**Background**

Stamping shops that make hinges and lids still push loose steel strips into the blanking press by hand. This is slow and puts hands near the die. We need a track-mounted strip feeder that takes a strip from a loading table and indexes it through the press. The buyers are integrators, each fitting it to one customer's press and floor.

**Goals**

- Strip up to 2,500 × 400 × 6 mm and 47 kg.
- Feed at 450 mm/s or more, repeating to 0.2 mm.
- Shift across by 350 mm at 300 mm/s or more, for staggered rows of blanks.
- Feed each strip until no more than 200 mm of its tail is left outside the die, so that little is scrapped.
- Suit a die whose near edge is 400 to 2,500 mm beyond the loading table, with the end limit set on site without new parts.

**Constraints**

- The press's pass line is 786 mm above the floor, and its bed supports the strip.
- Floor space is 8,500 × 1,500 mm, not counting reach into the press. The floor is uneven.
- Mass up to 800 kg, without the control cabinet, which stands apart.
- Drives on 220 V, 1,800 W in all; air at 6 bar.
- Press-shop air, with oil and metal chips.
- Emergency stop to IEC 60204-1, category 1; air system to ISO 4414. The site adds the fence.
- 60 machines a year. This is a mid-priced product: cost matters, but less than steady running.
- The maker is a general machine builder with cutting, folding, welding, machining and painting in house. Castings, mouldings, extrusions, forgings, gear cutting, heat treatment and standard machine parts can be bought nearby.

## Design

**Load cases**

The strip slides on the table and the press bed. With friction of 0.3 and 2 m/s², the push on its tail is 47 × 9.81 × 0.3 + 47 × 2 = 232 N. Arm and lift are still sized for the whole strip hanging at the jaws, 461 N. The moving parts weigh about 250 kg.

**Design decisions**

1. **Grip the tail and follow it.** A roll feed ahead of the die is simpler, but lets go when the tail leaves the rolls. With rolls 400 mm from the die, 16% of a 2,500 mm strip is lost. A gripper on a long arm covers 68 mm. The jaws lead the carriage by 2,638 mm, so the carriage stays on its track while they reach into the press.

2. **Track length.** The jaws start behind a 2,500 mm strip and carry its tail more than 2,500 mm past the table. That takes 5,500 mm of travel. With a 996 mm carriage plate and two 52 mm bumpers, the track is 6,600 mm.

3. **A welded ladder of tubes.** A solid 140 × 80 mm bar this long weighs 580 kg. We use a 140 × 80 × 4 mm upper tube and a 60 × 40 × 3 mm lower one, in S235, joined by eleven posts. The worst place is the left overhang: 2.9 kN × 0.825 m, strip included, plus about 1.7 kN m from the reach of arm and strip gives 4.1 kN m, or about 68 MPa in the upper tube alone. The rails are 280 mm apart. The head's sideways overhang of about 1 kN m then loads them with 3.6 kN; 100 mm apart, it would be 10 kN.

4. **Straight rails without a long mill.** Our mills cannot plane 6.6 m. The rails and rack lie on 2 mm of steel-filled epoxy, cast against a ground master on the levelled track.

5. **Rack for travel.** A 40 mm ball screw of 20 mm lead would have to turn at 1,500 rpm for 500 mm/s, a tenth above the target, but over 6 m it whips at about 220 rpm. A module 2 rack has no such limit. The 24-tooth pinion moves 150.8 mm a turn; at 10:1, 500 mm/s needs 1,990 rpm from a 2,000 rpm, 1 kW servo. Its 4.8 N m gives 4.8 × 10 / 0.024 = 2,000 N, about 1,750 N after losses. We need 300 kg × 2 m/s² plus friction, about 800 N.

6. **Pinion on its own bearings.** A 10:1 reducer with the pinion on its shaft has fewer parts. But the pinion's middle is 57 mm from the mesh plate's front face and the reducer's shaft is 44 mm long. So a 5:1 reducer drives a 32:64 spur stage, and the pinion shaft runs in a 6305 and a 6204 bearing. The mesh plate is slotted, and a jack screw sets the rack mesh.

7. **Cross axis above the track.** A 25 × 20 mm ball screw runs between two 60 mm box beams, each with a size 20 rail. They lie over the track and table, and add no floor depth. The 2.4 N m servo gives 2π × 2.4 / 0.02 = 754 N, about 670 N after losses. Head and arm, about 95 kg, need 190 N at 2 m/s².

8. **Lift only the empty jaws.** Feeding happens with the arm down, so the lift has only to clear the next strip: 40 mm. A level 63 mm cylinder pulls a bell crank. An upright one needs fewer joints but stands above the head. The rod side gives 1,680 N and the crank 1,680 × 85 / 56.6 = 2,520 N, against 680 N of arm and slide. A stop vents the cylinder, and a raised arm would then sink slowly and could crush fingers. It loads the piston rod with 680 × 56.6 / 85 = 453 N. So a 75 mm long rod lock for 1,400 N sits between the cylinder and its flange, and its springs grip the rod when the air goes. A tee on the lift valve's supply feeds it. It opens at 3 bar, while 6 × 453 / 1,680 = 1.6 bar bears the arm, so it should grip before the arm sinks.

9. **Slim arm, clamp cylinder at the back.** A 50 mm bore cylinder at the nose would put a 62 mm square body and two hoses by the die. Ours sits near the arm's root. It gives 1,180 N; a 183:53 lever makes 4,070 N in an M12 pull rod, and the jaws press with 4,070 × 37.5 / 54 = 2,830 N. The rod closes the jaws in tension, so the clamping force cannot buckle it. The arm is an 80 × 60 × 4 mm tube with 8 mm cheeks at its root. It hangs on a 120 × 60 × 8 mm outrigger, which takes the strip's 461 N × 2.59 m = 1,190 N m in torsion at about 13 MPa.

10. **Getting under the strip.** Seven 6 mm skids hold the tail at 786 mm, level with the face of a wear-steel shovel that slides under it. The shovel's groove passes over the second skid from the fence. Elsewhere the table is flat.

11. **Fitting the site.** Twelve M16 levelling feet take up the floor. The left switch dog moves along holes at 60 mm pitch, which shifts the travel limit over 2,580 mm.

12. **Lines and stops.** A drag chain carries two motor cables, two encoder cables, one 24 V multicore, the earth wire and the air main. Six sockets and the air unit sit at the track's left end. Hoses and a cable reach the head in free loops. Three stop buttons make the servos brake, then lose torque; a dump valve vents both cylinders and the rod lock, which then grips.

**Making 60 a year**

- Frames: sawn tube and laser-cut plate, welded and painted. There are no moulds or dies to pay off.
- Carriage: block and bed seats are milled after welding, each group in one setting.
- Head: plates machined singly, then screwed together, with dowels at the head plate and the crank's pivot block.
- Gears and pinion shaft: 42CrMo4, hobbed, teeth induction-hardened.
- Sheet parts: laser-cut and folded. Laser-cut edges too long for the tumbler are brushed by hand.
- Bought: rails, rack, ball screw, bearings, servos, reducer, cylinders, rod lock, valves, chain and switches.

**Assembly and service**

1. Level the stand and end leg; bolt on the track.
2. Fit the fence, cast the epoxy beds, then fit rails, rack and dogs.
3. Screw the carriage frame to its blocks; fit the gearbox and set the mesh.
4. Fit the cross rails and screw, then the head with its lift, then the tail bridge.
5. Bolt on the finished arm. Two shim packs level it: 0.05 mm between them moves the shovel 1.1 mm.
6. Fit chain, motors, cover and plugs.

The cover comes off with its six screws, the four of the collar round the drive and the travel motor's two plugs. The shovel and grip pad are screwed on and can be changed.

**Check against the brief**

- Strip size: met. The table is 3,131 mm long, with 753 mm behind the fence, and the jaws open by about 20 mm.
- 47 kg: to be tested. With the full weight at the jaws the arm is estimated to give 14 mm.
- Speeds: met, 500 and 333 mm/s. The second takes 333 / 20 × 60 = 1,000 rpm of the cross motor's 3,000.
- Repeating to 0.2 mm: to be tested. Every feed ends in the same direction, which should keep most of the gears' play out of the result.
- Cross shift: 387 mm between limits. To be tested for stock to about 1.2 mm, as the grip has little to spare; missed above that. The teeth hold about 1,000 N in two patches 88 mm apart, or 44 N m. Dragging a 1.2 mm strip sideways takes 28 N × 1.25 m = 35 N m, which leaves room for only about 0.8 m/s²; a 6 mm strip takes 173 N m and must run straight along the fence. Does the buyer need staggered rows in thicker stock? That takes a second clamp just short of the die, shifted in step with the jaws and gripping the strip's rear half, so that it holds to the last row while they pass beside it. Shifted by 350 mm, a 400 mm wide strip reaches 750 mm behind the fence, and the table 753 mm. On a table 200 mm narrower, half the strip's width would overhang, and it could tip off once the jaws go slack.
- Tail left outside the die: met, about 145 mm at most. The shovel covers 68 mm. The travel limit moves in 60 mm steps and needs about 15 mm for braking, so the shovel may stop up to 75 mm short of the die.
- Die position: met for reach. The shovel's edge can be stopped from about 315 to 2,895 mm beyond the table. If the die is nearer than about 1,200 mm, the track's end and its connector panel stand beside the press, which must leave them room. The buyer has to be asked for the press's outline.
- Pass line: missed toward the far end of the cross travel, elsewhere to be tested. The strip's front end slides on the table, 6 mm lower, and must be led up onto the die by a slope on its near edge. The shovel's face is set to 786 mm at the near end of the cross travel. Toward the far end, bed and track are estimated to give 5 mm. The shovel then rides on the table, and beyond the table it hangs low. With the carriage on the track's left overhang, it tips a little further. Track and bed must be stiffened; the share of each has to be worked out, and the mass limit leaves about 80 kg for this and any second clamp together.
- Floor space: met, about 7,650 × 1,483 mm with the chain's loop. The table's beams stand 26 mm in from its edges; at 6 mm, the stop buttons on the rear beam would make it 1,503 mm deep.
- Uneven floor: met. The levelling feet take up about 12 mm of high spots and 60 mm of low ones.
- Mass: estimated at 620 to 720 kg before track and bed are stiffened and any second clamp is added; to be weighed with them.
- Power: met in use. Travel takes 800 N × 0.5 m/s = 400 W, and the cross axis and the 24 V supply take less. Both motors at full rating would draw more than 1,800 W, but no move needs that.
- Air: met; all forces are worked at 6 bar.
- Stops: laid out to both standards, to be tested, and with them the rod lock's hold on a raised arm. Still open: the jaws go slack while the carriage brakes, and a strip at full speed slides on by 0.5² / (2 × 0.3 × 9.81) = 0.042 m. Before release, the dump valve must be given the same 0.2 s delay as the drivers' loss of torque.
- Oil and chips: guide blocks have wipers and the spur gears are enclosed, but the rack and the ball screw are open. To be tested.
- Steady running: not shown. The life of guides, gears, ball screw and welds has to be worked out.
- Cost: not costed.

**To be done next**

1. Settle the pass line; release of the model below waits for this. The model doesn't have the stiffer track and bed yet, nor the slope on the die or a second clamp.
2. Get the buyer's answer on thicker stock; release waits for it too, and for the second clamp if the answer is yes.
3. Give the dump valve its 0.2 s delay; release waits for this too.
4. Work out the life of guides, gears, ball screw and welds.

design.py (build123d, millimetres) builds the pieces and their assembly, and ends with product, the parts list, where each made piece names the folder of its shop programs. Its other words: bodies: what moves as one, the first standing still; joins: how the copies of a body hold; joints: a tree, each at 0 in the pose drawn; stops: copies that meet at the end of a range; loops: pins that close a linkage; couples: gears, screws, belts and cables; cables: drawn only; order: each copy with the way it comes from, and how far; show: about six seconds of the product at work; stands: false if it is held, hung or bolted down; mounted: what a wall, door or bench holds; along: threaded on before the wire is fixed; yearly: how many are made in a year; spec: the ratings, loads, sizes and flows of such a product; drives: what moves each axis; tools: tool points with their payload; unit: two parts of one bought reducer or screw. Part 1 of 6:

FILE: design.py
"""Rail-mounted strip feeder for a blanking press: servo travel, servo cross feed, air lift and a twin-jaw air gripper."""

import math
from functools import cache
from itertools import accumulate
from typing import NamedTuple

from build123d import *


def both(*values):
    """Each value on both sides of the middle."""
    return sorted(side * value for value in values for side in (-1, 1))


def grid(us, vs):
    return [(u, v) for u in us for v in vs]


def row(count, pitch, middle=0):
    return [middle + (k - (count - 1) / 2) * pitch for k in range(count)]


def square(circle):
    """Four holes on a pitch circle, at 45 degrees."""
    return grid(both(circle / math.sqrt(8)), both(circle / math.sqrt(8)))


def around(centres, pattern):
    return [(x + u, y + v) for x, y in centres for u, v in pattern]


def polar(radius, degrees):
    return radius * math.cos(math.radians(degrees)), radius * math.sin(math.radians(degrees))


class Tube(NamedTuple):
    """A cold-formed hollow section to EN 10219; its corners have a radius of twice the wall."""
    w: float
    h: float
    wall: float


class Guide(NamedTuple):
    """A profile rail and its square block to ISO 12090."""
    rail_w: float
    rail_h: float
    screw: int
    sink: float
    height: float
    block_w: float
    block_l: float
    ground: float
    holes: list
    thread: float


class Servo(NamedTuple):
    flange: float
    flange_t: float
    spigot: float
    spigot_l: float
    holes: list
    screw: int
    shaft: float
    shaft_l: float
    stack: float
    length: float
    plugs: list  # place along the motor, diameter, reach from the axis

    @property
    def sockets(self):
        """Where each socket's thread starts, and its diameter."""
        return [(right(self.flange / 2 + SOCKET_BASE, 0, z), d - 6) for z, d, _ in self.plugs]


class AirCylinder(NamedTuple):
    """A tie-rod cylinder; reach is from the front cap to the clevis pin with the rod drawn in."""
    bore: float
    stroke: float
    cap: float
    length: float
    tie: float
    reach: float


# ---------------------------------------------------------------- Screws, fits and gears
PITCH = {3: 0.5, 4: 0.7, 5: 0.8, 6: 1, 8: 1.25, 10: 1.5, 12: 1.75, 16: 2}
CLEAR = {3: 3.4, 4: 4.5, 5: 5.5, 6: 6.6, 8: 9, 10: 11, 12: 13.5, 16: 17.5}
TAP_DRILL = {3: 2.5, 4: 3.3, 5: 4.2, 6: 5, 8: 6.8, 10: 8.5, 12: 10.2}
HEAD = {3: 5.5, 4: 7, 5: 8.5, 6: 10, 8: 13, 10: 16, 12: 18}
HEX_KEY = {3: 2.5, 4: 3, 5: 4, 6: 5, 8: 6, 10: 8, 12: 10}
BUTTON = {4: (7.6, 2.2), 5: (9.5, 2.75), 6: (10.5, 3.3), 8: (14, 4.4)}
NUT = {6: (10, 5.2), 8: (13, 6.8), 10: (16, 8.4), 12: (18, 10.8), 16: (24, 14.8)}
WASHER = {8: (8.4, 16, 1.6), 10: (10.5, 20, 2), 12: (13, 24, 2.5)}
BOLT_HEAD = {8: 5.3, 10: 6.4, 12: 7.5}
CLINCH_HOLE, CLINCH_D, CLINCH_H, CLINCH_SHANK = 5.4, 7.9, 2, 0.9  # M4
RING_NUTS = {20: (24, 4), 22: (27, 5), 30: (36, 8)}  # across flats, height
THIN_NUT_H = 6
SINK_HEAD = 2.24  # ISO 10642, times the thread
LEAD_IN = 0.5
EDGE_BREAK, SHORT_EDGE = 0.3, 10  # on pieces too long to tumble: milled, or brushed by hand
PRESS, SLIP, RUN, PLUG_PRESS = 0.02, 0.02, 0.04, 0.08
DOWEL_DRILL = {6 + SLIP: 5.8, 8 + SLIP: 7.8, 12 + SLIP: 11.8}
DOWEL_FLOAT = 1  # each way, in the slot that takes the second dowel of a wide pair
SEAT_DEPTH, SEAT_PLAY = 1, 0.1  # milled seats that locate blocks and rails
MODULE, PRESSURE_ANGLE, BACKLASH = 2, 20, 0.08
PORT, PORT_PITCH, PORT_DEPTH = 13.2, 1.337, 9  # G1/4
PLATE_T, ROUGH_T = 12, 15  # what runs in a fork or carries a guide is faced down from the thicker plate
SOCKET_BASE, SOCKET_L, SOCKET_GRIP = 5, 10, 8
GUIDE_PLAY, WIPER_L, BALL_GAP, BUFFER_STUD, PLUG_LID, PLUG_SKIRT = 0.05, 12, 0.55, 10, 3, 8
SIZE_25 = Guide(23, 22, 6, 9, 40, 48, 84, 5.5, grid(both(17.5), both(17.5)), 8)
SIZE_20 = Guide(20, 17.5, 5, 8.5, 30, 44, 77.5, 4.6, grid(both(18), both(16)), 6)
BEARINGS = {6305: (25, 36.6, 62, 17), 6204: (20, 28.6, 47, 14), 6004: (20, 27, 42, 12), 7004: (20, 27, 42, 12)}

# ---------------------------------------------------------------- Track; y = 0 is the face of its tubes
# It runs on to the right until the jaws stand behind the longest strip on the table
TRACK_L, TRACK_X = 6600, 900
TRACK_LEFT, TRACK_RIGHT = row(2, TRACK_L, TRACK_X)
UPPER_TUBE, LOWER_TUBE, POST_TUBE = Tube(80, 140, 4), Tube(40, 60, 3), Tube(40, 40, 3)
UPPER_Z, LOWER_Z = 600, 320
# Tubes and flats come in 6 m lengths, so each is butt-welded to an extension: the tubes at a post and the last leg, the flats further on
TUBE_JOINT, SEAT_JOINT = 2170, 2520  # from the middle of the track
POST_X = [-2220, *both(260, 990, 1730), 2400, TRACK_X + TUBE_JOINT, 3530, 4020]
POST_Z = LOWER_Z + LOWER_TUBE.h / 2
POST_L = UPPER_Z - UPPER_TUBE.h / 2 - POST_Z
POST_GUSSET_T, POST_GUSSET_TOE, POST_GUSSET_SNIP, POST_GUSSET_NOSE = 8, 8, 5, 2  # behind each post
POST_GUSSET_W = UPPER_TUBE.w - POST_TUBE.h
POST_VENT_X = 11  # beside the gusset's weld
# No mill here is long enough to plane the welded seats, so rails and rack lie on beds of steel-filled epoxy. These are cast on the
# levelled track against a ground master, set by laser to 0.03 mm, and give each rail a shoulder on both sides
SEAT_T, SEAT_L, LOWER_SEAT_W, UPPER_SEAT_W = 8, TRACK_L - 10, 40, 90
RESIN_T, RESIN_LIP, RESIN_LIP_H = 2, 4, 3
RAIL_Y = -SEAT_T - RESIN_T
UPPER_SEAT_MID = (UPPER_SEAT_W - LOWER_SEAT_W) / 2
RAIL_HOLES, RUN_OUT_D = row(27, 250, -25), 10  # from the middle of the track; the rails are drilled to order
RACK_SIZE, RACK_TEETH, RACK_Z, RACK_HOLE_Z, RACK_SINK = 24, 160, 648, 9, 7
RACK_L = RACK_TEETH * math.pi * MODULE
RACK_X = row(6, RACK_L)
RACK_SCREWS, RACK_PINS = (around(grid(RACK_X, [RACK_HOLE_Z]), grid(places, [0])) for places in (row(8, RACK_L / 8), both(RACK_L * 3 / 8)))
DOG_L, DOG_W, DOG_T, DOG_X, DOG_Z, DOG_PITCH = 100, 20, 12, TRACK_L / 2 - 120, 560, 60
DOG_HOLES, DOG_STEPS = row(2, DOG_PITCH), 43  # the left dog moves along a row of holes, to stop the jaws short of the die
END_T, END_FRONT, END_LUG, END_LUG_H = 12, -8, -58, 50
EARTH_Z, CARRIAGE_EARTH_X, EARTH_LUG_T, EARTH_LUG_L, EARTH_LUG_D = 400, 400, 1, 18, 6
BUMPER_Y, BUMPER_Z, BUMPER_D, BUMPER_L = -35, 460, 40, 52
PANEL_T, PANEL_L, PANEL_W, PANEL_DROP, PANEL_Y, PANEL_Z = 3, 330, 80, 45, 39, 665  # connector panel
PANEL_TONGUE_L, PANEL_TONGUE_W = 70, 60
PLUG_D, PLUG_DROP, PLUG_X = 20, 35, row(6, 38, 205)
STOP_D, STOP_X, REGULATOR_D, REGULATOR_W, REGULATOR_X = 22, 50, 30, 50, 368
REGULATOR_PORTS = both(REGULATOR_W / 2 + 6)
LINE_VALVE_W, LINE_VALVE_NECK, LINE_VALVE_TOP = 40, 6, 65  # shut-off valve and dump valve
LINE_VALVE_L = LINE_VALVE_NECK + LINE_VALVE_W

# ---------------------------------------------------------------- Stand and table
LEG_X, LEG_TUBE, LEG_L = row(3, 2050, 1025), Tube(100, 100, 3), 593
BEARER_X = LEG_X[:2]
FLANGE_W, FLANGE_H, FLANGE_Z, FLANGE_HOLES = 180, 280, 580, grid(both(72), both(118))
TRACK_FLANGE_T, LEG_FLANGE_T = 10, 12
LEG_FRONT = UPPER_TUBE.w + TRACK_FLANGE_T + LEG_FLANGE_T
LEG_Y = LEG_FRONT + LEG_TUBE.h / 2
FOOT_W, FOOT_L, FOOT_T, FOOT_Y = 220, 470, 12, 270
FOOT_STUDS, STUD_TOP, LEVELLER_D, LEVELLER_H = grid(both(80), both(200)), 130, 60, 15
FOOT_ANCHORS = [(0, 40), (0, 170)]  # holes for the site's M16 floor anchors
BEARER_TUBE, BEARER_L = Tube(120, 60, 2.5), 935
TABLE_X, TABLE_Z, TABLE_FRONT, TABLE_W, TABLE_TUBE = -50, 780, 220, 840, Tube(40, 70, 2.5)  # wide enough for a strip shifted by 350
TABLE_Y = TABLE_FRONT + TABLE_W / 2
TABLE_BEAM_L, TABLE_MITRE, TABLE_BEAM_Y = 3050, 20, both(374)  # set in, to keep the stop buttons within the floor space
TOP_T, TOP_PITCH, TOP_L, TOP_LIP = 2.5, 1044, 1043, 20  # three panels suit the brake
TABLE_BEAM_Z = TABLE_Z - TOP_T - TABLE_TUBE.h / 2
BEARER_Z = TABLE_BEAM_Z - TABLE_TUBE.h / 2 - BEARER_TUBE.h / 2
FOOT_Z = BEARER_Z - BEARER_TUBE.h / 2 - LEG_L - FOOT_T
TIE_X, TIE_L = both(TOP_PITCH / 2, 1450), 2 * TABLE_BEAM_Y[1] - TABLE_TUBE.w
FENCE_L, FENCE_H, FENCE_T, FENCE_Y = 2920, 90, 8, 299
FENCE_Z, FENCE_BOLTS = TABLE_Z + FENCE_H / 2, row(4, 960)
BRACKET_W, BRACKET_T, BRACKET_TOE, BRACKET_R = 210, 6, 16, 50
# The strip slides on the flat table; only at the loading place do short skids hold its tail level with the shovel's face
SKID_L, SKID_W, SKID_H, SKID_RAMP, SKID_X, SKID_PITCH = 200, 6, 6, 60, 830, 60
SKID_Y = [FENCE_Y + FENCE_T + SKID_W / 2 + k * SKID_PITCH for k in range(7)]
STATION_X, STATION_Z, STATION_W, STATION_H, STATION_WALL = both(1250), 724, 64, 46, 3  # stop buttons on the loader's side
STATION_HOLES, STATION_WAY, STATION_CABLE = grid(both(40), [0]), 16, 6

# ---------------------------------------------------------------- Carriage; x from its middle
CARRIAGE_X = 380
COVER_W, COVER_H, COVER_T, COVER_Y, COVER_Z = 1000, 600, 2, -170, 640
COVER_TOP, COVER_SIDE, COVER_BOTTOM, COVER_SEAM = 150, 125, 100, 0.4
COVER_RELIEF = 5
COVER_SCREW_Z = [380, 620, 850]
COVER_NOTCH_W, COVER_NOTCH_Y = 396, -136
COVER_WINDOW = (170, 140)  # passes over the motor and its sockets
CHAIN_NOTCH, BUMPER_NOTCH = (-156, 432, 546), (-66, 432, 488)  # front edge, bottom and top
GROMMETS, GROMMET_D, GROMMET_BORE = [(170, 715), (195, 755)], 30, 13  # the holes let the motor's plugs through
COLLAR_W, COLLAR_T, COLLAR_HOLES = 190, 3, grid(both(82), both(82))
PLATE_BACK = RAIL_Y - SIZE_25.height + SEAT_DEPTH
PLATE_FRONT = PLATE_BACK - PLATE_T
PLATE_W, PLATE_BOTTOM, PLATE_TOP = COVER_W - 2 * COVER_T, 290, 898
PLATE_WINDOWS = [(-275, 445, 190, 160), (0, 435, 180, 140), (275, 445, 190, 160), (-405, 720, 120, 200), (-245, 810, 140, 110)]
PLATE_CLAMPS, CLAMP_D = grid(both(400), [375, 860]), 12  # holes that hold it on the mill
BLOCK_X, BLOCK_SEAT_L, BLOCK_SEAT_R = both(220), 110, 11
RIB_X, RIB_D, RIB_FOOT, RIB_BOTTOM, RIB_KNEE = both(135), 95, 30, 350, 470
RIB_WAY_Y, RIB_WAYS, WAY_D, WAY_BORE = -110, [522, 868], 36, 30  # cable ways
GUSSET_L, GUSSET_H, GUSSET_TOE = 315, 180, 16
DECK_W, DECK_FRONT, DECK_REAR, DECK_GAP, DECK_GAP_Y = 400, -150, 270, 250, 30
DECK_Z = PLATE_TOP + PLATE_T  # the seats of both bed beams and the motor mount, milled in one plane
DECK_LANDS, DECK_CLAMPS = (102, 132), grid(both(117), [-100, -5])  # the strips between the seats, and their holes for the mill
DECK_WAY = (78, RIB_WAY_Y)
LUG_W, LUG_D, LUG_HOLE = 50, 36, 13
SWITCH_D, SWITCH_L, SWITCH_GAP, SWITCH_X = 12, 60, 2, [460, -400, 400]  # home, at the end away from the press, and two limits
TRAVEL = TRACK_L / 2 - BUMPER_L - PLATE_W / 2  # each way from the middle of the track

# ---------------------------------------------------------------- Travel drive
# A 5:1 planetary reducer and a 32:64 spur stage give 10:1 and bring the drive down to the rack
PINION_TEETH, WHEEL_TEETH, DRIVER_TEETH, REDUCER_RATIO = 24, 64, 32, 5
PINION_R = MODULE * PINION_TEETH / 2
PINION_Z = RACK_Z + RACK_SIZE - MODULE + PINION_R
CENTRES = MODULE * (WHEEL_TEETH + DRIVER_TEETH) / 2
DRIVE_Z = PINION_Z + CENTRES
PINION_Y, PINION_W, PINION_NECK, PINION_WINDOW = -12, 24, 32, 72
MESH_W, MESH_T, MESH_BOTTOM, MESH_TOP, MESH_R, MESH_NECK = 232, 20, -85, 168, 10, 52
MESH_SLOTS, MESH_SLOT_L = grid(both(102), [-40, 125]), 19
CASE_W, CASE_T, CASE_BOTTOM, CASE_TOP, CASE_R, CASE_ROOM = 176, 48, -83, 166, 13, 28
CASE_ROOMS, CASE_RELIEF, CASE_FLOAT = [(0, 140), (CENTRES, 116)], (36, 2), 0.2
GUARD_W, GUARD_T, GUARD_BOTTOM, GUARD_TOP, GUARD_ROOM, GUARD_WALL, GUARD_HOLES = 110, 44, -18, 40, 62, 3, grid(both(44), [15])
CASE_SCREWS, CASE_DOWELS = grid(both(75), [-70, 55, 153]), [(75, -45), (-75, 110)]
CASE_Y = PLATE_FRONT - MESH_T
JACK_GAP, JACK_L = 14, 40
JACK_Z = PINION_Z + MESH_BOTTOM - JACK_GAP
WHEEL_W, WHEEL_HUB, WHEEL_HUB_L, WHEEL_KEY = 20, 33, 3, (8, 7, 20)  # key to DIN 6885
DRIVER_W, DRIVER_HUB, DRIVER_L, DRIVER_SCREW_Z = 22, 40, 40, 31
SHAFT_D, SHAFT_END_D = BEARINGS[6305][0], BEARINGS[6204][0]
WHEEL_BORE, WHEEL_PRESS = 24, 0.03  # the fit alone carries twice the peak of 120 N m, so the key takes no reversing load
SHAFT_WHEEL = PINION_Y - CASE_Y  # places along the pinion shaft, from its rear end
SHAFT_BEARING = SHAFT_WHEEL - BEARINGS[6305][3]
SHAFT_CLIP = SHAFT_WHEEL + WHEEL_HUB_L + WHEEL_W
SHAFT_END = SHAFT_WHEEL + CASE_ROOM
SHAFT_L = SHAFT_END + BEARINGS[6204][3]
SHAFT_KEY, KEY_SINK = (SHAFT_WHEEL + SHAFT_CLIP) / 2, 4
KEY_FLOOR = WHEEL_BORE / 2 - KEY_SINK
CIRCLIPS = {24: (22.9, 1.2, 30), 20: (19, 1.2, 23.6)}  # DIN 471: groove, thickness, outside
CIRCLIP_GROOVE = 1.3
REDUCER_Y, REDUCER_L, REDUCER_SPIGOT, REDUCER_HOLES = CASE_Y - CASE_T, 95, 80, square(100)
REDUCER_SHAFT, REDUCER_SHAFT_L, REDUCER_COLLAR, SHAFT_KEY_W, SHAFT_KEY_TOP = 22, 44, 5, 6, 13.5
REDUCER_W, REDUCER_FLANGE_T, REDUCER_SINK, ADAPTER_Z, ADAPTER_THREAD = 90, 12, 6.5, 38, 16
REDUCER_NECK, REDUCER_CORE, REDUCER_CARRIER, REDUCER_HUB = 30, 50, (10, 28), (34, 80)
X_MOTOR = Servo(130, 12, 110, 6, square(145), 8, 22, 55, 122, 147, [(45, 28, 120), (118, 20, 110)])
X_MOTOR_Y = REDUCER_Y - REDUCER_L

# ---------------------------------------------------------------- Cross bed and ball screw
BED_X, BED_TUBE, BED_FRONT, BED_L = both(165), Tube(60, 60, 8), -130, 880
BED_H = BED_TUBE.h - 2  # faced on both sides
BED_Z, BED_TOP = DECK_Z + BED_H / 2, DECK_Z + BED_H
BED_SCREW_Y, BED_DOWEL_Y = [-105, 60, 200, 250], [-20, 150]
CROSS_RAIL_Y, CROSS_RAIL_L, CROSS_RAIL_HOLES, CROSS_SEAT_R = 365, 660, row(11, 60), 6.5
CROSS_RAIL_Z = BED_TOP - SEAT_DEPTH
SCREW_Z, SCREW_D, SCREW_LEAD, SCREW_END_D, SCREW_END_L = 1060, 25, 20, 17, 55
Y_MOTOR = Servo(80, 8, 70, 3, square(90), 6, 19, 35, 105, 135, [(30, 18, 72), (95, 14, 68)])
MOUNT_Y, MOUNT_L, MOUNT_FOOT, MOUNT_FOOT_H, MOUNT_WAIST, MOUNT_W, MOUNT_NECK, MOUNT_R = 12, 100, 200, 45, 140, 86, 30, 11
MOUNT_SCREWS, MOUNT_DOWELS = grid(both(85), [16, 84]), grid(both(85), [50])
MOUNT_CHAMBER, MOUNT_SHOULDER, MOUNT_WINDOW, MOUNT_WINDOW_Z = 56, (36, 6), (26, 52), 64
CAP_D, CAP_T, CAP_SPIGOT, CAP_BORE, CAP_HOLES = 66, 6, 4, 30, [polar(27, 90 * k) for k in range(4)]
CAP_GAP = 0.3  # the cap bears on the outer rings before it meets the mount
SCREW_Y = MOUNT_Y + CAP_GAP - CAP_SPIGOT
THRUST_L = 2 * BEARINGS[7004][3]
LOCKNUT_D, LOCKNUT_T, COUPLING_D, COUPLING_L, COUPLING_Z = 32, 6, 44, 54, 33
NUT_D, NUT_L, NUT_FLANGE, NUT_FLANGE_T, NUT_HOLES = 47, 52, 74, 12, square(60)
NUT_FLOAT = 0.5  # on the radius; the nut finds the screw's axis, and is tightened with the head close to the mount
BRIDGE_Y, BRIDGE_T, BRIDGE_W, BRIDGE_GAP, BRIDGE_R, BRIDGE_FILLET = 720, 30, 380, 260, 33, 9
BRIDGE_UNDER, BRIDGE_H, BRIDGE_NECK, BRIDGE_DOWEL = 29, 52, 36, 11
TAIL_Y, TAIL_FLOAT, TAIL_PLAY = 729, 1, 0.4  # the screw is free to grow in its tail bearing
BUFFER_D, BUFFER_L, BUFFER_FRONT_Z, BUFFER_REAR_Z = 25, 30, 975, 1008
BUFFER_FRONT_D = 50  # wide and hard, as the nut comes close to the bearing cap and the shovel to the fence
ANGLE_T, ANGLE_W, ANGLE_H, ANGLE_OUT, ANGLE_Z = 2.5, 40, 40, 32, 960  # switch angles
ANGLE_HOLES, ANGLE_SLOT_X, ANGLE_SLOT = grid(both(12), [-28]), 17, (25, 12.5)
CROSS_SWITCH_Y = [79, 124, 596]  # limit, home, limit; the limits trip 5 mm or more before the buffers
HOSE_GUIDE_Y, HOSE_GUIDE_SLOT, GROMMET_WALL = 330, (32, 15), 2
LINE_CLIP_Y, LINE_CLIP_Z, LINE_CLIP_T, LINE_CLIP_EYE, LINE_CLIP_SLOT = [-5, 330], 940, 8, (26, -28), (28, 9)

# ---------------------------------------------------------------- Head and lift
# The head's plates are machined one by one, then dowelled and screwed together
HEAD_Y, HEAD_T, HEAD_TOP, HEAD_BOTTOM, HEAD_LEFT, HEAD_NECK, HEAD_FOOT_H = 52, 20, 1115, 930, -145, 240, 25
HEAD_SCREW_X, HEAD_DOWEL_X = both(132), both(170)
SADDLE_W, SADDLE_L, SADDLE_BLOCK_Y = 382, 248, [48, 198]
SADDLE_WINDOW = (244, 142)  # its width, and the right edge of the crank's way
SADDLE_Z = CROSS_RAIL_Z + SIZE_20.height - SEAT_DEPTH
SADDLE_TOP = SADDLE_Z + PLATE_T
CROSS = (MOUNT_Y + BUFFER_L - HEAD_Y, BRIDGE_Y - BUFFER_L - HEAD_Y - SADDLE_L)
HEAD_GUSSET_X, HEAD_GUSSET_L, HEAD_GUSSET_H = -132, 120, 95
HEAD_GUSSET_ALONG, HEAD_GUSSET_UP = [25, 95], [40, 80]  # its screws, from the square corner
LIFT_RAIL_X, LIFT_BLOCK_Z, LIFT_RAIL_Z, LIFT_RAIL_L, LIFT_RAIL_HOLES = both(90), [973, 1087], 1010, 250, row(8, 30)
LIFT_SEAT = 2  # blocks and rails are pushed against the flanks of their grooves that the arm's moment loads, then tightened
LIFT_W, LIFT_T, LIFT_BOTTOM, LIFT_TOP, LIFT_NOTCH, LIFT_NOTCH_Z = 236, 20, 881, 1135, 56, 1030
LIFT_RAIL_Y = HEAD_Y + HEAD_T - LIFT_SEAT + SIZE_25.height
LIFT_BACK = LIFT_RAIL_Y - LIFT_SEAT + LIFT_T
ROD_LOCK_L = 75  # it sits between the lift cylinder and its flange, so the piston rod is longer by as much
LIFT_CYLINDER, LIFT_CYLINDER_Z = AirCylinder(63, 60, 75, 156, 56, 80 + ROD_LOCK_L), 1035
ROD_LOCK_PORT = (0, LIFT_CYLINDER.cap / 2, -ROD_LOCK_L / 2)
CRANK_X, CRANK_UP, CRANK_OUT, CRANK_R, CRANK_END_R = 105, 85, 60, 17, 13
CRANK_Z = LIFT_CYLINDER_Z - CRANK_UP
CRANK_SWING = math.degrees(math.atan(LIFT_CYLINDER.stroke / 2 / CRANK_UP))
CRANK_PIN = (0, math.hypot(CRANK_UP, LIFT_CYLINDER.stroke / 2))
FORK_H, FORK_SLOT = 40, (26, 12.1)
ROLLER_X, ROLLER_Z = CRANK_X - polar(CRANK_OUT, CRANK_SWING)[0], CRANK_Z - polar(CRANK_OUT, CRANK_SWING)[1]
LIFT = 2 * (CRANK_Z - ROLLER_Z)
ROLLER_D, ROLLER_W, ROLLER_STUD = 22, 12, (10, 23)
YOKE_X, YOKE_LEFT, YOKE_RIGHT, YOKE_H, YOKE_HOLES, YOKE_SINK = 44, -23, 20, 70, grid([0], both(24)), 6.5
CRANK_GAP = 2.5  # to the yoke
CRANK_Y = LIFT_BACK + PLATE_T + CRANK_GAP + PLATE_T / 2
PIVOT_W, PIVOT_T, PIVOT_L, PIVOT_SCREW_X = 50, 30, 70, both(16)
PIVOT_Y = CRANK_Y + PLATE_T / 2 + WASHER[12][2]
CHEEK_L, CHEEK_WINDOW = 208, 76
CHEEK_SCREW_Z, CHEEK_SCREW_Y = [1035, 1095], [220, 250]  # into the edges of head plate and saddle
FACE_W, FACE_H, FACE_HOLES = 130, 100, grid(both(52), both(18))
LIFT_CYLINDER_X = SADDLE_W / 2 + 2 * PLATE_T
CAP_L, BOSS_D, BOSS_L, ROD_D, ROD_THREAD, ROD_IN, EYE_L, EYE_W, TIE_D = 32, 40, 15, 20, 30, 20, 34, 32, 8
BARREL_WALL, FITTING_H, PISTON_SWITCH_H = 2.5, 21, 14
VALVE_W, VALVE_BODY, VALVE_L, COIL_Y, COIL_PLUG, COIL_PLUG_H = 22, 64, 116, both(46), 16, 46
VALVE_X, VALVE_Y, VALVE_HOLES, VALVE_PORTS, VALVE_H, VALVE_PORT_H = [40, 95], 241, grid([0], both(26)), row(3, 15), 35, 52
TEE_H, TEE_OUT = 24, 18  # on the lift valve's supply, for the rod lock
HUB_X, HUB_L, HUB_HOLES, HUB_PORTS, HUB_H, HUB_PLUG_H = -60, 100, grid([0], both(44)), row(4, 19), 22, 18  # sensor hub
HUB_INLET = HUB_L / 2 + 10  # the angled plug of the head's cable

# ---------------------------------------------------------------- Arm and clamps; x from midway between the two legs of the table
ARM_Y, ARM_Z, ARM_TUBE, ARM_FRONT, ARM_L = 370, 833, Tube(80, 60, 4), -1860, 2310
ARM_TOP = ARM_Z + ARM_TUBE.h / 2
ROOT_CHEEK_X, ROOT_CHEEK_L, ROOT_CHEEK_T, ROOT_CHEEK_TAPER, ROOT_CHEEK_TOE = -520, 960, 8, 150, 20
OUTRIGGER_X, OUTRIGGER_TUBE = -50, Tube(120, 60, 8)  # x from the carriage's middle
OUTRIGGER_L = ARM_Y - ARM_TUBE.w / 2 - LIFT_BACK
ROOT_L, ROOT_PAD_T, ROOT_H, ROOT_SINK, ROOT_RUN_OUT = 150, 16, 72, 19, 14
ROOT_DOWEL_X, ROOT_SCREW_Y = both(58), both(24)
ROOT_SCREWS, ROOT_DOWELS = grid(ROOT_DOWEL_X, ROOT_SCREW_Y), grid(ROOT_DOWEL_X, [0])
# Two packs of shims level the arm and take out its own sag: 0.05 mm between them moves the shovel 1.1 mm
SHIM_W, SHIM_T = 34, 2
ROOT_Z = ARM_TOP + ROOT_PAD_T + SHIM_T
OUTRIGGER_Z = ROOT_Z + ROOT_H / 2
DOUBLER_TUBE, DOUBLER_FRONT, DOUBLER_L, DOUBLER_MITRE, DOUBLER_SLOT = Tube(60, 40, 4), -790, 920, 50, (56, 16)
DOUBLER_TOP = ARM_TOP + DOUBLER_TUBE.h
STRAP_T, STRAP_W, STRAP_L = 4, 54, 370
LEVER_X, LEVER_UP, LEVER_DOWN, LEVER_SWING, LEVER_R, LEVER_END_R = -225, 183, 53, 7.5, 18, 14
LEVER_Z = ARM_TOP + DOUBLER_TUBE.h / 2
CLAMP_CYLINDER = AirCylinder(50, 100, 62, 193, 48, 89)
CLAMP_OUT = 2 * polar(LEVER_UP, LEVER_SWING)[1]
CLAMP_PIN_X, CLAMP_Z = LEVER_X - CLAMP_OUT / 2, LEVER_Z + polar(LEVER_UP, LEVER_SWING)[0]
CLAMP_CYLINDER_X = CLAMP_PIN_X + CLAMP_OUT + CLAMP_CYLINDER.reach
EAR_X, EAR_R = CLAMP_CYLINDER_X + CLAMP_CYLINDER.length + EYE_L, 15
WEDGE_X, WEDGE_T, WEDGE_GAP, WEDGE_LOW, WEDGE_HIGH, ROOF_T, ROOF_IN, ROOF_SLOT = -285, 6, 32.5, 72, 127, 3, 5, (76, 16)
WEDGE_L = EAR_X - WEDGE_X - EAR_R
PULL = polar(LEVER_DOWN, LEVER_SWING)[1]  # half the stroke of the pull rod
PULL_Z, PULL_L, PULL_IN = LEVER_Z - polar(LEVER_DOWN, LEVER_SWING)[0], 1922, 18
LEVER_WAY, PIN_WAY = 42, 20
NOSE_TUBE, NOSE_X, NOSE_L, NOSE_SCREWS, SPIGOT_SCREWS = Tube(50, 50, 4), -2170, 490, [330, 470], [14, 38]  # its seam lies below
NOSE_BAR_L, NOSE_BAR_W, NOSE_BAR_T, NOSE_DOWELS = 175, 30, 10, [355, 445]  # the dowels take the pull rod's 4 kN
ARM_CAP_T, ARM_CAP_PLAY = 3, 0.5  # closes the arm's end round the nose
NOSE_Z = ARM_TOP - ARM_TUBE.wall - NOSE_TUBE.h / 2
GRIP_L, GRIP_W, GRIP_BOTTOM, GRIP_BROW, GRIP_R, GRIP_BORE, GRIP_WINDOW = 62, 48, -41, 16, 16, (23, 108), (29, 15)
SPIGOT_L, SPIGOT_W, SPIGOT_R = 50, 39, 5  # clears the tube's tolerance and seam, and is drawn up against its top wall
SPIGOT_Z = NOSE_TUBE.h / 2 - NOSE_TUBE.wall - SPIGOT_W / 2
JAW_X, JAW_Z, JAW_REACH, JAW_R, JAW_TOE, JAW_HEEL, JAW_PLAY = -34, 34, 54, 14, 20, 3, 0.3  # from the end of the nose
JAW_Y = (GRIP_W + PLATE_T) / 2 + JAW_PLAY
JAW_CRANK = NOSE_Z + JAW_Z - PULL_Z
JAW_OPEN = 2 * math.degrees(math.atan(PULL / JAW_CRANK))
SHOVEL_TIP, SHOVEL_TAIL, SHOVEL_W, SHOVEL_T, SHOVEL_STEP = -130, 45, 100, 12, 7  # its sole runs 1 mm above the table, or rides on it
SHOVEL_RAMP, SHOVEL_EDGE, SHOVEL_HEEL = 28, 1, 5
SHOVEL_SCREWS, SHOVEL_GROOVE = grid([-52, -10], both(17)), (18, 8)  # the groove passes over a skid
PAD_L, PAD_W, PAD_T, PAD_TOOTH, PAD_PITCH = 24, SHOVEL_W, 8, 1.9, 4
PAD_TEETH_X, PAD_TEETH_Y = row(6, PAD_PITCH), both(*row(3, PAD_PITCH, 44))
PAD_X = JAW_X - JAW_REACH
PAD_Z = NOSE_Z + GRIP_BOTTOM - SHOVEL_STEP  # the shovel's face, which is the pass line
PIN_D, PIN_HEAD, PIN_HEAD_T, PIN_END, E_CLIP, E_CLIP_GROOVE = 12, 16, 3, 3, (9, 18.5, 1.1), 1.15
PIN_PLAY = 0.6
LONG_GRIP, MIDDLE_GRIP, SHORT_GRIP = 72.6 + PIN_PLAY, 44.5 + PIN_PLAY, 24.2
BUSH_D = 16
SLEEVE_D, SLEEVE_FLANGE, SLEEVE_FLANGE_T, SLEEVE_L = 18, 24, 6, 23.5
CLEVIS_W, CLEVIS_L, CLEVIS_NOSE, CLEVIS_SLOT = 24, 48, 14, 12.2  # DIN 71752
ROD_EYE_D, ROD_EYE_L, ROD_EYE_NOSE, ROD_EYE_THREAD = 20, 45, 11, 24

# ---------------------------------------------------------------- Drag chain and electrics
LINK_P, LINK_H, LINK_W, LINK_WALL, LINK_PIN, LINK_BAR, LINK_GAP = 62.5, 54, 100, 4.8, 16, (30, 6), 0.2
LINK_BACK, LINK_BEND, LINK_LIES, LINK_SAG = -2, 29, 20.5, 0.2  # degrees: both stops, and the bends in the loop and in the upper run
CHAIN_Y, CHAIN_X, FLOOR_LINKS, CHAIN_LINKS = -115, -285, 34, 59
# Place across the chain and diameter: air, travel power, cross power, 24 V, travel encoder, cross encoder, earth
CHAIN_LANES, RELIEF_T = [(-34, 10), (-21, 12), (-8, 10), (4, 10), (15, 8), (25, 8), (34, 5)], 10
CHAIN_START = CHAIN_X + FLOOR_LINKS * LINK_P
SHELF_T, SHELF_X, SHELF_L, SHELF_Z, SHELF_FRONT, SHELF_LIP, SHELF_TAB = 4, 505, 130, 495, -168, 48, 115
SHELF_TAB_HOLES = grid([410, 465], [466])
CHAIN_END_X, CHAIN_END_L, CHAIN_END_HOLES = 650, 135, grid([-115, -65], both(25))
CHAIN_END_Z = SHELF_Z + LINK_H / 2
BOARD_X, BOARD_Z, BOARD_L, BOARD_W, BOARD_T, BOARD_RISE = 320, 730, 150, 90, 1.6, 15
BOARD_HOLES, STANDOFF_STUD = grid(both(70), both(40)) + grid(both(25), both(22)), 8
BOX_L, BOX_W, BOX_H, BOX_WALL, BOX_SCREWS, GLAND_L = 180, 130, 39, 3, grid(both(84), both(59)), 15
WIRE_Z = BOX_WALL + BOARD_RISE + BOARD_T + 5  # terminals and glands, above the carriage plate
TERMINALS = {"main": (32, -37), "travel plus": (-14, -37), "travel minus": (-32, -37), "travel home": (-50, -37),
             "head": (-42, 37), "pressure": (-10, 37), "cross minus": (10, 37), "cross home": (28, 37), "cross plus": (46, 37)}
GLANDS = {name: {"main": 10, "head": 8}.get(name, 4) for name in TERMINALS}  # the cable that each grips
MANIFOLD_L, MANIFOLD_H, PRESSURE_SWITCH_H = 100, 36, 50
MANIFOLD_X, MANIFOLD_Z, MANIFOLD_T, MANIFOLD_HOLES, MANIFOLD_PORTS = -270, 700, 26, grid(both(42), [0]), row(3, 26)


# ================================================================ Features
LOW = (Align.CENTER, Align.CENTER, Align.MIN)
HIGH = (Align.CENTER, Align.CENTER, Align.MAX)


def facing(z_dir, x_dir):
    return lambda x=0, y=0, z=0: Plane((x, y, z), x_dir=x_dir, z_dir=z_dir).location


# Places whose z points that way; those that look sideways have their y upward.
up, down = facing((0, 0, 1), (1, 0, 0)), facing((0, 0, -1), (1, 0, 0))
front, back = facing((0, -1, 0), (1, 0, 0)), facing((0, 1, 0), (-1, 0, 0))
right, left = facing((1, 0, 0), (0, 1, 0)), facing((-1, 0, 0), (0, -1, 0))


def at(spots, z):
    return [(u, v, z) for u, v in spots]


class Bore(NamedTuple):
    """One line of a piece's hole table."""
    kind: str
    at: Vector
    along: Vector
    d: float
    depth: float
    blind: bool = False
    pitch: float = 0
    head: tuple = ()
    ends: tuple = ()


def noted(piece, kind, side, points, *sizes, **more):
    """Enters holes in the piece's hole table, which the machine programs read, and gives their places."""
    along = -Plane(side()).z_dir
    piece.table = [*getattr(piece, "table", []), *(Bore(kind, Vector(p), along, *sizes, **more) for p in points)]
    return [side(*p) for p in points]


def drill(piece, side, points, d, depth, blind=False):
    with Locations(*noted(piece, "drill", side, points, d, depth, blind)):
        Hole(d / 2, depth)


def tap(piece, side, points, d, depth, blind=False, pitch=None):
    with Locations(*noted(piece, "tap", side, points, d, depth, blind, pitch or PITCH[d])):
        Hole(d / 2, depth)
        if blind:
            Hole(TAP_DRILL[d] / 2, depth + 3 * PITCH[d])


def ream(piece, side, points, d, depth, blind=False):
    """With a lead-in; a blind dowel hole ends in its drill's point."""
    floor = [(0, -depth)]
    if blind and d in DOWEL_DRILL:
        core = DOWEL_DRILL[d] / 2
        floor = [(core, -depth), (core, -depth - LEAD_IN), (0, -depth - LEAD_IN - 0.6 * core)]
    tool = revolve(turned([(0, 0), (d / 2 + LEAD_IN, 0), (d / 2, -LEAD_IN), (d / 2, -depth), *floor]), Axis.Z, mode=Mode.PRIVATE)
    with Locations(*noted(piece, "ream", side, points, d, depth, blind)):
        add(tool, mode=Mode.SUBTRACT)


def dowel_holes(piece, side, points, dowel, depth):
    """A blind hole for the first of two dowels, and for the second a slot that points to it, so that their distance may scatter."""
    hole, slot = (Vector(point) for point in points)
    way, width = (hole - slot).normalized(), dowel + RUN
    ream(piece, side, points[:1], dowel + SLIP, depth, blind=True)
    noted(piece, "slot", side, points[1:], width, depth, True, ends=tuple(tuple(slot + way * end) for end in both(DOWEL_FLOAT)))
    with BuildSketch(Plane(slot, x_dir=way, z_dir=Plane(side()).z_dir)) as walls:
        SlotCenterToCenter(2 * DOWEL_FLOAT, width)
    with BuildSketch(walls.workplanes[0]) as mouth:
        SlotCenterToCenter(2 * DOWEL_FLOAT, width + 2 * LEAD_IN)
    extrude(walls.sketch, -depth, mode=Mode.SUBTRACT)
    extrude(mouth.sketch, LEAD_IN, dir=-Plane(side()).z_dir, taper=45, mode=Mode.SUBTRACT)


def counterbore(piece, side, points, screw, depth, sink):
    with Locations(*noted(piece, "counterbore", side, points, CLEAR[screw], depth, head=(HEAD[screw] + 1, sink))):
        CounterBoreHole(CLEAR[screw] / 2, (HEAD[screw] + 1) / 2, sink, depth)


def countersink(piece, side, points, screw, depth, below=0):
    with Locations(*noted(piece, "countersink", side, points, CLEAR[screw], depth, head=(SINK_HEAD * screw + 2 * below,))):
        CounterSinkHole(CLEAR[screw] / 2, SINK_HEAD * screw / 2 + below, depth, 90)


def lead_in(piece, side, points, d):
    """For a bore that is cut from one face and entered from the other."""
    with Locations(*noted(piece, "lead-in", side, points, d, LEAD_IN)):
        Cone(d / 2 - LEAD_IN, d / 2 + LEAD_IN, 2 * LEAD_IN, align=HIGH, mode=Mode.SUBTRACT)


def break_edges(piece, t):
    """Both sides of a sheet's long cut edges, and on round their corners; the flat blank is taken from the piece as cut."""
    across = lambda edge: math.isclose(edge.length, t)
    cuts = piece.faces().filter_by(lambda face: any(map(across, face.edges())))
    piece.as_cut = piece.part
    chamfer(cuts.edges().filter_by(lambda edge: edge.length > SHORT_EDGE and not across(edge) and not edge.is_closed), EDGE_BREAK)


def done(piece):
    part = piece.part
    part.holes, part.as_cut = getattr(piece, "table", []), getattr(piece, "as_cut", None)
    return part


def outline(corners, plane=Plane.XY):
    """A sketch through corners (u, v) or (u, v, radius)."""
    with BuildSketch(plane) as sketch:
        with BuildLine():
            Polyline([corner[:2] for corner in corners], close=True)
        make_face()
        for u, v, radius in (corner for corner in corners if len(corner) > 2):
            fillet(sketch.vertices().sort_by_distance((u, v, 0))[0], radius)
    return sketch.sketch


def tangents(a, radius_a, b, radius_b):
    """The four points at which the outer tangents touch two circles."""
    way = math.degrees(math.atan2(b[1] - a[1], b[0] - a[0]))
    spread = math.degrees(math.acos((radius_a - radius_b) / math.dist(a, b)))
    touch = [(a, radius_a, -1), (b, radius_b, -1), (b, radius_b, 1), (a, radius_a, 1)]
    return [around([centre], [polar(radius, way + side * spread)])[0] for centre, radius, side in touch]


def lever_outline(hub_r, ends, end_r):
    """A hub at the origin with a tapered arm to each end."""
    with BuildSketch() as sketch:
        Circle(hub_r)
        for end in ends:
            Polygon(tangents((0, 0), hub_r, end, end_r), align=None)
            with Locations(end):
                Circle(end_r)
    return sketch.sketch


def tube_section(tube, plane):
    with BuildSketch(plane) as sketch:
        RectangleRounded(tube.w, tube.h, 2 * tube.wall)
        RectangleRounded(tube.w - 2 * tube.wall, tube.h - 2 * tube.wall, tube.wall, mode=Mode.SUBTRACT)
    return sketch.sketch


def folded(corners, t, plane):
    """The section of a sheet whose outside runs through corners and turns left, bent at a radius of one thickness."""
    ways = [(Vector(b) - Vector(a)).normalized() for a, b in zip(corners, corners[1:])]
    normals = [Vector(-way.Y, way.X) for way in ways]
    pairs = zip([normals[0], *normals], [*normals, normals[-1]])
    inside = [tuple(Vector(corner) + (a + b) * (t / (1 + a.dot(b))))[:2] for corner, (a, b) in zip(corners, pairs)]
    bent = lambda line, radius: [line[0], *((*corner, radius) for corner in line[1:-1]), line[-1]]
    return outline(bent(corners, 2 * t) + bent(inside, t)[::-1], plane)


def turned(corners):
    """The half section (radius, z) of a round piece."""
    return outline(corners, Plane.XZ)


def gear_section(teeth, plane=Plane.XY):
    """Involute spur teeth; the first stands on +x."""
    pitch_r = MODULE * teeth / 2
    base_r, root_r, tip_r = polar(pitch_r, PRESSURE_ANGLE)[0], pitch_r - 1.25 * MODULE, pitch_r + MODULE
    involute = lambda r: math.tan(angle := math.acos(min(base_r / r, 1))) - angle
    half = lambda r: math.degrees((math.pi * MODULE / 2 - BACKLASH) / 2 / pitch_r + involute(pitch_r) - involute(r))
    radii = [root_r + (tip_r - root_r) * k / 5 for k in range(6)]
    edges, step = [], 360 / teeth
    for middle in (k * step for k in range(teeth)):
        rise, fall = [polar(r, middle - half(r)) for r in radii], [polar(r, middle + half(r)) for r in radii[::-1]]
        edges += [Edge.make_spline([Vector(p) for p in rise]), Edge.make_three_point_arc(rise[-1], polar(tip_r, middle), fall[0]),
                  Edge.make_spline([Vector(p) for p in fall]),
                  Edge.make_three_point_arc(fall[-1], polar(root_r, middle + step / 2), polar(root_r, middle + step - half(root_r)))]
    return plane * Face(Wire(edges))


# ================================================================ Track
UPPER_RAIL_HOLES = grid(RAIL_HOLES, [0])
UPPER_RACK_HOLES, UPPER_RACK_DOWELS = (around([(0, RACK_Z - UPPER_Z)], spots) for spots in (RACK_SCREWS, RACK_PINS))
DOG_SCREWS = grid([*(DOG_HOLES[0] - DOG_X + k * DOG_PITCH for k in range(DOG_STEPS + 2)), *(DOG_X + x for x in DOG_HOLES)], [DOG_Z - UPPER_Z])


TUBE_SPANS, SEAT_SPANS = ([(-length / 2, joint), (joint, length / 2)] for length, joint in ((TRACK_L, TUBE_JOINT), (SEAT_L, SEAT_JOINT)))


def between(spots, start, end):
    return [(x, z) for x, z in spots if start < x < end]


def upper_tube(start, end):
    """Its origin is the middle of the track; the holes behind the seat let its taps and reamers run out."""
    face, run_outs = -UPPER_TUBE.w / 2, between(UPPER_RAIL_HOLES + UPPER_RACK_HOLES + UPPER_RACK_DOWELS, start, end)
    with BuildPart() as piece:
        extrude(tube_section(UPPER_TUBE, Plane.YZ.offset(start)), end - start)
        drill(piece, front, [(x, face, z) for x, z in run_outs], RUN_OUT_D, UPPER_TUBE.wall + 1)
        tap(piece, front, [(x, face, z) for x, z in between(DOG_SCREWS, start, end)], 5, UPPER_TUBE.wall)
    return done(piece)


def make_upper_beam():
    return upper_tube(*TUBE_SPANS[0])


def make_upper_beam_extension():
    return upper_tube(*TUBE_SPANS[1])


def lower_tube(start, end):
    with BuildPart() as piece:
        extrude(tube_section(LOWER_TUBE, Plane.YZ.offset(start)), end - start)
        drill(piece, front, [(x, -LOWER_TUBE.w / 2, z) for x, z in between(UPPER_RAIL_HOLES, start, end)], RUN_OUT_D, LOWER_TUBE.wall)
    return done(piece)


def make_lower_beam():
    return lower_tube(*TUBE_SPANS[0])


def make_lower_beam_extension():
    return lower_tube(*TUBE_SPANS[1])


def make_post():
    with BuildPart() as piece:
        extrude(tube_section(POST_TUBE, Plane.XY), POST_L)
        drill(piece, back, [(POST_VENT_X, POST_TUBE.h / 2, POST_L / 2)], 5, POST_TUBE.wall)  # vent for welding
    return done(piece)


def make_post_gusset():
    """Takes the lower rail's pull to the upper tube's rear wall; its origin is the top of the post, where it is snipped to clear the weld."""
    width, toe, snip, nose = POST_GUSSET_W, POST_GUSSET_TOE, POST_GUSSET_SNIP, POST_GUSSET_NOSE
    with BuildPart() as piece:
        with BuildSketch():
            add(outline([(0, -snip), (0, -POST_L), (toe, -POST_L, 2), (width, -toe, 20), (width, nose), (snip + nose, nose)]))
            with Locations((UPPER_TUBE.w / 2 - POST_TUBE.h, UPPER_TUBE.h / 2)):
                RectangleRounded(UPPER_TUBE.w, UPPER_TUBE.h, 2 * UPPER_TUBE.wall, mode=Mode.SUBTRACT)
        extrude(amount=POST_GUSSET_T)
    return done(piece)


def upper_flat(start, end):
    with BuildPart() as piece:
        with Locations(((start + end) / 2, UPPER_SEAT_MID)):
            Box(end - start, UPPER_SEAT_W, SEAT_T, align=LOW)
        tap(piece, up, at(between(UPPER_RAIL_HOLES + UPPER_RACK_HOLES, start, end), SEAT_T), 6, SEAT_T)
        ream(piece, up, at(between(UPPER_RACK_DOWELS, start, end), SEAT_T), 6 - PRESS, SEAT_T)
    return done(piece)


def make_upper_seat():
    return upper_flat(*SEAT_SPANS[0])


def make_upper_seat_extension():
    return upper_flat(*SEAT_SPANS[1])


def lower_flat(start, end):
    with BuildPart() as piece:
        with Locations(((start + end) / 2, 0)):
            Box(end - start, LOWER_SEAT_W, SEAT_T, align=LOW)
        tap(piece, up, at(between(UPPER_RAIL_HOLES, start, end), SEAT_T), 6, SEAT_T)
    return done(piece)


def make_lower_seat():
    return lower_flat(*SEAT_SPANS[0])


def make_lower_seat_extension():
    return lower_flat(*SEAT_SPANS[1])


def make_end_plate():
    """Closes both tubes and carries a bumper; its origin is level with the bumper."""
    bottom, top, lug = LOWER_Z - LOWER_TUBE.h / 2 - 6 - BUMPER_Z, UPPER_Z + UPPER_TUBE.h / 2 + 6 - BUMPER_Z, END_LUG_H / 2
    rear = UPPER_TUBE.w + 6
    with BuildPart() as piece:
        extrude(outline([(END_FRONT, bottom, 5), (rear, bottom, 5), (rear, top, 5), (END_FRONT, top, 5),
                         (END_FRONT, lug, 10), (END_LUG, lug, 10), (END_LUG, -lug, 10), (END_FRONT, -lug, 10)]), END_T)
        break_edges(piece, END_T)
        tap(piece, up, [(BUMPER_Y, 0, END_T)], 10, END_T)
        tap(piece, up, [(PANEL_Y, EARTH_Z - BUMPER_Z, END_T)], 6, END_T)
        drill(piece, up, at([(UPPER_TUBE.w / 2, UPPER_Z - BUMPER_Z), (LOWER_TUBE.w / 2, LOWER_Z - BUMPER_Z)], END_T), 10, END_T)  # vents
    return done(piece)


def make_track_flange():
    with BuildPart() as piece:
        with BuildSketch():
            RectangleRounded(FLANGE_W, FLANGE_H, 6)
        extrude(amount=TRACK_FLANGE_T)
        drill(piece, up, at(FLANGE_HOLES, TRACK_FLANGE_T), CLEAR[12], TRACK_FLANGE_T)
    return done(piece)


def make_switch_dog():
    with BuildPart() as piece:
        Box(DOG_L, DOG_W, DOG_T, align=LOW)
        countersink(piece, up, at(grid(DOG_HOLES, [0]), DOG_T), 5, DOG_T)
    return done(piece)


def make_connector_panel():
    """A channel for the stop button and the cabinet's six leads, with a tongue for the air unit; its origin is the top of the welded end."""
    half = PANEL_W / 2
    with BuildPart() as piece:
        extrude(folded([(half, -PANEL_DROP), (half, 0), (-half, 0), (-half, -PANEL_DROP)], PANEL_T, Plane.YZ), PANEL_L, dir=(1, 0, 0))
        with BuildSketch():
            with Locations((PANEL_L, 0)):
                RectangleRounded(2 * PANEL_TONGUE_L, PANEL_TONGUE_W, 10)
        extrude(amount=-PANEL_T)
        drill(piece, up, at(grid(PLUG_X, [0]), 0), PLUG_D + 0.5, PANEL_T)
        drill(piece, up, [(STOP_X, 0, 0)], STOP_D + 0.5, PANEL_T)
        drill(piece, up, [(REGULATOR_X, 0, 0)], REGULATOR_D + 0.5, PANEL_T)
        break_edges(piece, PANEL_T)
    return done(piece)


# ================================================================ Stand and table
def make_leg():
    with BuildPart() as piece:
        extrude(tube_section(LEG_TUBE, Plane.XY), LEG_L)
    return done(piece)


def make_leg_flange():
    with BuildPart() as piece:
        with BuildSketch():
            RectangleRounded(FLANGE_W, FLANGE_H, 6)
        extrude(amount=LEG_FLANGE_T)
        tap(piece, up, at(FLANGE_HOLES, LEG_FLANGE_T), 12, LEG_FLANGE_T)
    return done(piece)

def make_foot():
    with BuildPart() as piece:
        with BuildSketch():
            RectangleRounded(FOOT_W, FOOT_L, 25)
        extrude(amount=FOOT_T)
        drill(piece, up, at(FOOT_STUDS + FOOT_ANCHORS, FOOT_T), CLEAR[16], FOOT_T)
        drill(piece, up, [(0, LEG_Y - FOOT_Y, FOOT_T)], 20, FOOT_T)  # drains and vents the leg
        chamfer(piece.edges().filter_by(Plane.XY), EDGE_BREAK)
    return done(piece)


def make_bearer():
    with BuildPart() as piece:
        extrude(tube_section(BEARER_TUBE, Plane.XZ), -BEARER_L)
    return done(piece)


def make_table_beam():
    """Both are alike; the rear one carries the stop stations."""
    with BuildPart() as piece:
        extrude(tube_section(TABLE_TUBE, Plane.YZ), TABLE_BEAM_L / 2 + TABLE_TUBE.h, both=True)
        for side in (-1, 1):
            across, upward = polar(1, -TABLE_MITRE)
            split(bisect_by=Plane((side * TABLE_BEAM_L / 2, 0, 0), z_dir=(side * across, 0, upward)), keep=Keep.BOTTOM)
        first, *_, last = piece.faces().sort_by(Axis.X)
        fillet(first.edges() + last.edges(), EDGE_BREAK)
        screws = around(grid(STATION_X, [STATION_Z - TABLE_BEAM_Z]), STATION_HOLES)
        tap(piece, back, [(x, TABLE_TUBE.w / 2, z) for x, z in screws], 4, TABLE_TUBE.wall)
    return done(piece)


def make_table_tie():
    with BuildPart() as piece:
        extrude(tube_section(TABLE_TUBE, Plane.XZ), TIE_L / 2, both=True)
        drill(piece, down, [(0, 0, -TABLE_TUBE.h / 2)], 5, TABLE_TUBE.wall)  # vent for welding
    return done(piece)


def make_table_top():
    """A stainless wear sheet with a lip at the front and the back."""
    half = TABLE_W / 2
    with BuildPart() as piece:
        extrude(folded([(half, -TOP_LIP), (half, 0), (-half, 0), (-half, -TOP_LIP)], TOP_T, Plane.YZ), TOP_L / 2, both=True)
        break_edges(piece, TOP_T)
    return done(piece)


def make_skid():
    """Both ends are sawn to a ramp."""
    crown, foot = row(2, SKID_H * math.tan(math.radians(SKID_RAMP)), SKID_L / 2)
    with BuildPart() as piece:
        extrude(outline([(-foot, 0), (foot, 0), (crown, SKID_H), (-crown, SKID_H)], Plane.XZ), SKID_W / 2, both=True)
    return done(piece)


def make_fence_bracket():
    """Its origin is the bolt."""
    foot, half = TABLE_Z - FENCE_Z, BRACKET_W / 2
    with BuildPart() as piece:
        with BuildSketch():
            with Locations((0, foot + BRACKET_TOE / 2)):
                Rectangle(BRACKET_W, BRACKET_TOE)
            shoulder = tangents((0, 0), BRACKET_R, (half, foot + BRACKET_TOE), 0)[3]
            Polygon((-half, foot + BRACKET_TOE), (half, foot + BRACKET_TOE), shoulder, (-shoulder[0], shoulder[1]), align=None)
            Circle(BRACKET_R)
            split(bisect_by=Plane.ZX.offset(foot))
        extrude(amount=BRACKET_T)
        drill(piece, up, [(0, 0, BRACKET_T)], CLEAR[10], BRACKET_T)
    return done(piece)


def make_fence():
    with BuildPart() as piece:
        Box(FENCE_L, FENCE_H, FENCE_T, align=LOW)
        tap(piece, up, at(grid(FENCE_BOLTS, [0]), FENCE_T), 10, FENCE_T)
    return done(piece)


# ================================================================ Carriage
def on_plate(spots):
    """Places (x, z) on the carriage, measured from the pinion's axis."""
    return [(x, z - PINION_Z) for x, z in spots]


BLOCK_SEATS = on_plate(grid(BLOCK_X, [LOWER_Z, UPPER_Z]))
BED_SCREWS = grid(BED_X, BED_SCREW_Y)
DECK_DOWELS = grid(BED_X, BED_DOWEL_Y) + [(x, MOUNT_Y - z) for x, z in MOUNT_DOWELS]


def make_carriage_plate():
    """Its origin is the pinion's axis, on the face toward the track."""
    with BuildPart() as piece:
        with BuildSketch():
            with Locations(*on_plate([(0, (PLATE_BOTTOM + PLATE_TOP) / 2)])):
                RectangleRounded(PLATE_W, PLATE_TOP - PLATE_BOTTOM, 5)
            for x, z, width, height in PLATE_WINDOWS:
                with Locations(*on_plate([(x, z)])):
                    RectangleRounded(width, height, 25, mode=Mode.SUBTRACT)
            Circle(PINION_WINDOW / 2, mode=Mode.SUBTRACT)
            with Locations(*on_plate(PLATE_CLAMPS)):
                Circle(CLAMP_D / 2, mode=Mode.SUBTRACT)
        extrude(amount=PLATE_T)
        break_edges(piece, PLATE_T)
        with BuildSketch():
            with Locations(*BLOCK_SEATS):
                RectangleRounded(BLOCK_SEAT_L, SIZE_25.block_w + 2 * SEAT_PLAY, BLOCK_SEAT_R)
        extrude(amount=SEAT_DEPTH, mode=Mode.SUBTRACT)
        drill(piece, down, at(around(BLOCK_SEATS, SIZE_25.holes), 0), CLEAR[6], PLATE_T)
        tap(piece, down, at(MESH_SLOTS, 0), 10, PLATE_T)
        tap(piece, down, at(on_plate(grid(SWITCH_X, [DOG_Z])), 0), SWITCH_D, PLATE_T, pitch=1)
        tap(piece, down, at(on_plate(SHELF_TAB_HOLES), 0), 8, PLATE_T)
        tap(piece, down, at(on_plate([(CARRIAGE_EARTH_X, CHAIN_END_Z)]), 0), 6, PLATE_T)
        tap(piece, down, at(GUARD_HOLES, 0), 5, PLATE_T)
        tap(piece, down, at(on_plate(around([(MANIFOLD_X, MANIFOLD_Z)], MANIFOLD_HOLES)), 0), 5, PLATE_T)
        tap(piece, down, at(on_plate(around([(BOARD_X, BOARD_Z)], BOARD_HOLES)), 0), 3, PLATE_T)
        for side, x in ((left, -PLATE_W / 2), (right, PLATE_W / 2)):
            tap(piece, side, at(on_plate(grid([x], COVER_SCREW_Z)), PLATE_T / 2), 5, 11, blind=True)
    return done(piece)


def make_rib():
    """Its origin is the corner between plate and deck."""
    with BuildPart() as piece:
        extrude(outline([(0, -10), (-10, 0), (-RIB_D, 0, 3), (-RIB_D, RIB_KNEE - PLATE_TOP, 20), (-RIB_FOOT, RIB_BOTTOM - PLATE_TOP, 10),
                         (0, RIB_BOTTOM - PLATE_TOP)]), PLATE_T)
        break_edges(piece, PLATE_T)
        drill(piece, up, [(RIB_WAY_Y - PLATE_FRONT, z - PLATE_TOP, PLATE_T) for z in RIB_WAYS], WAY_D, PLATE_T)
    return done(piece)


def make_gusset():
    """The square corner is snipped to clear the weld there."""
    with BuildPart() as piece:
        extrude(outline([(10, 0), (GUSSET_L, 0), (GUSSET_L, GUSSET_TOE, 5), (GUSSET_TOE, GUSSET_H, 5), (0, GUSSET_H), (0, 10)]), PLATE_T)
        break_edges(piece, PLATE_T)
    return done(piece)


DECK_SEATS = [(0, 2 * DECK_LANDS[0]), *((x, DECK_W / 2 - DECK_LANDS[1]) for x in both((DECK_W / 2 + DECK_LANDS[1]) / 2))]  # middle and width
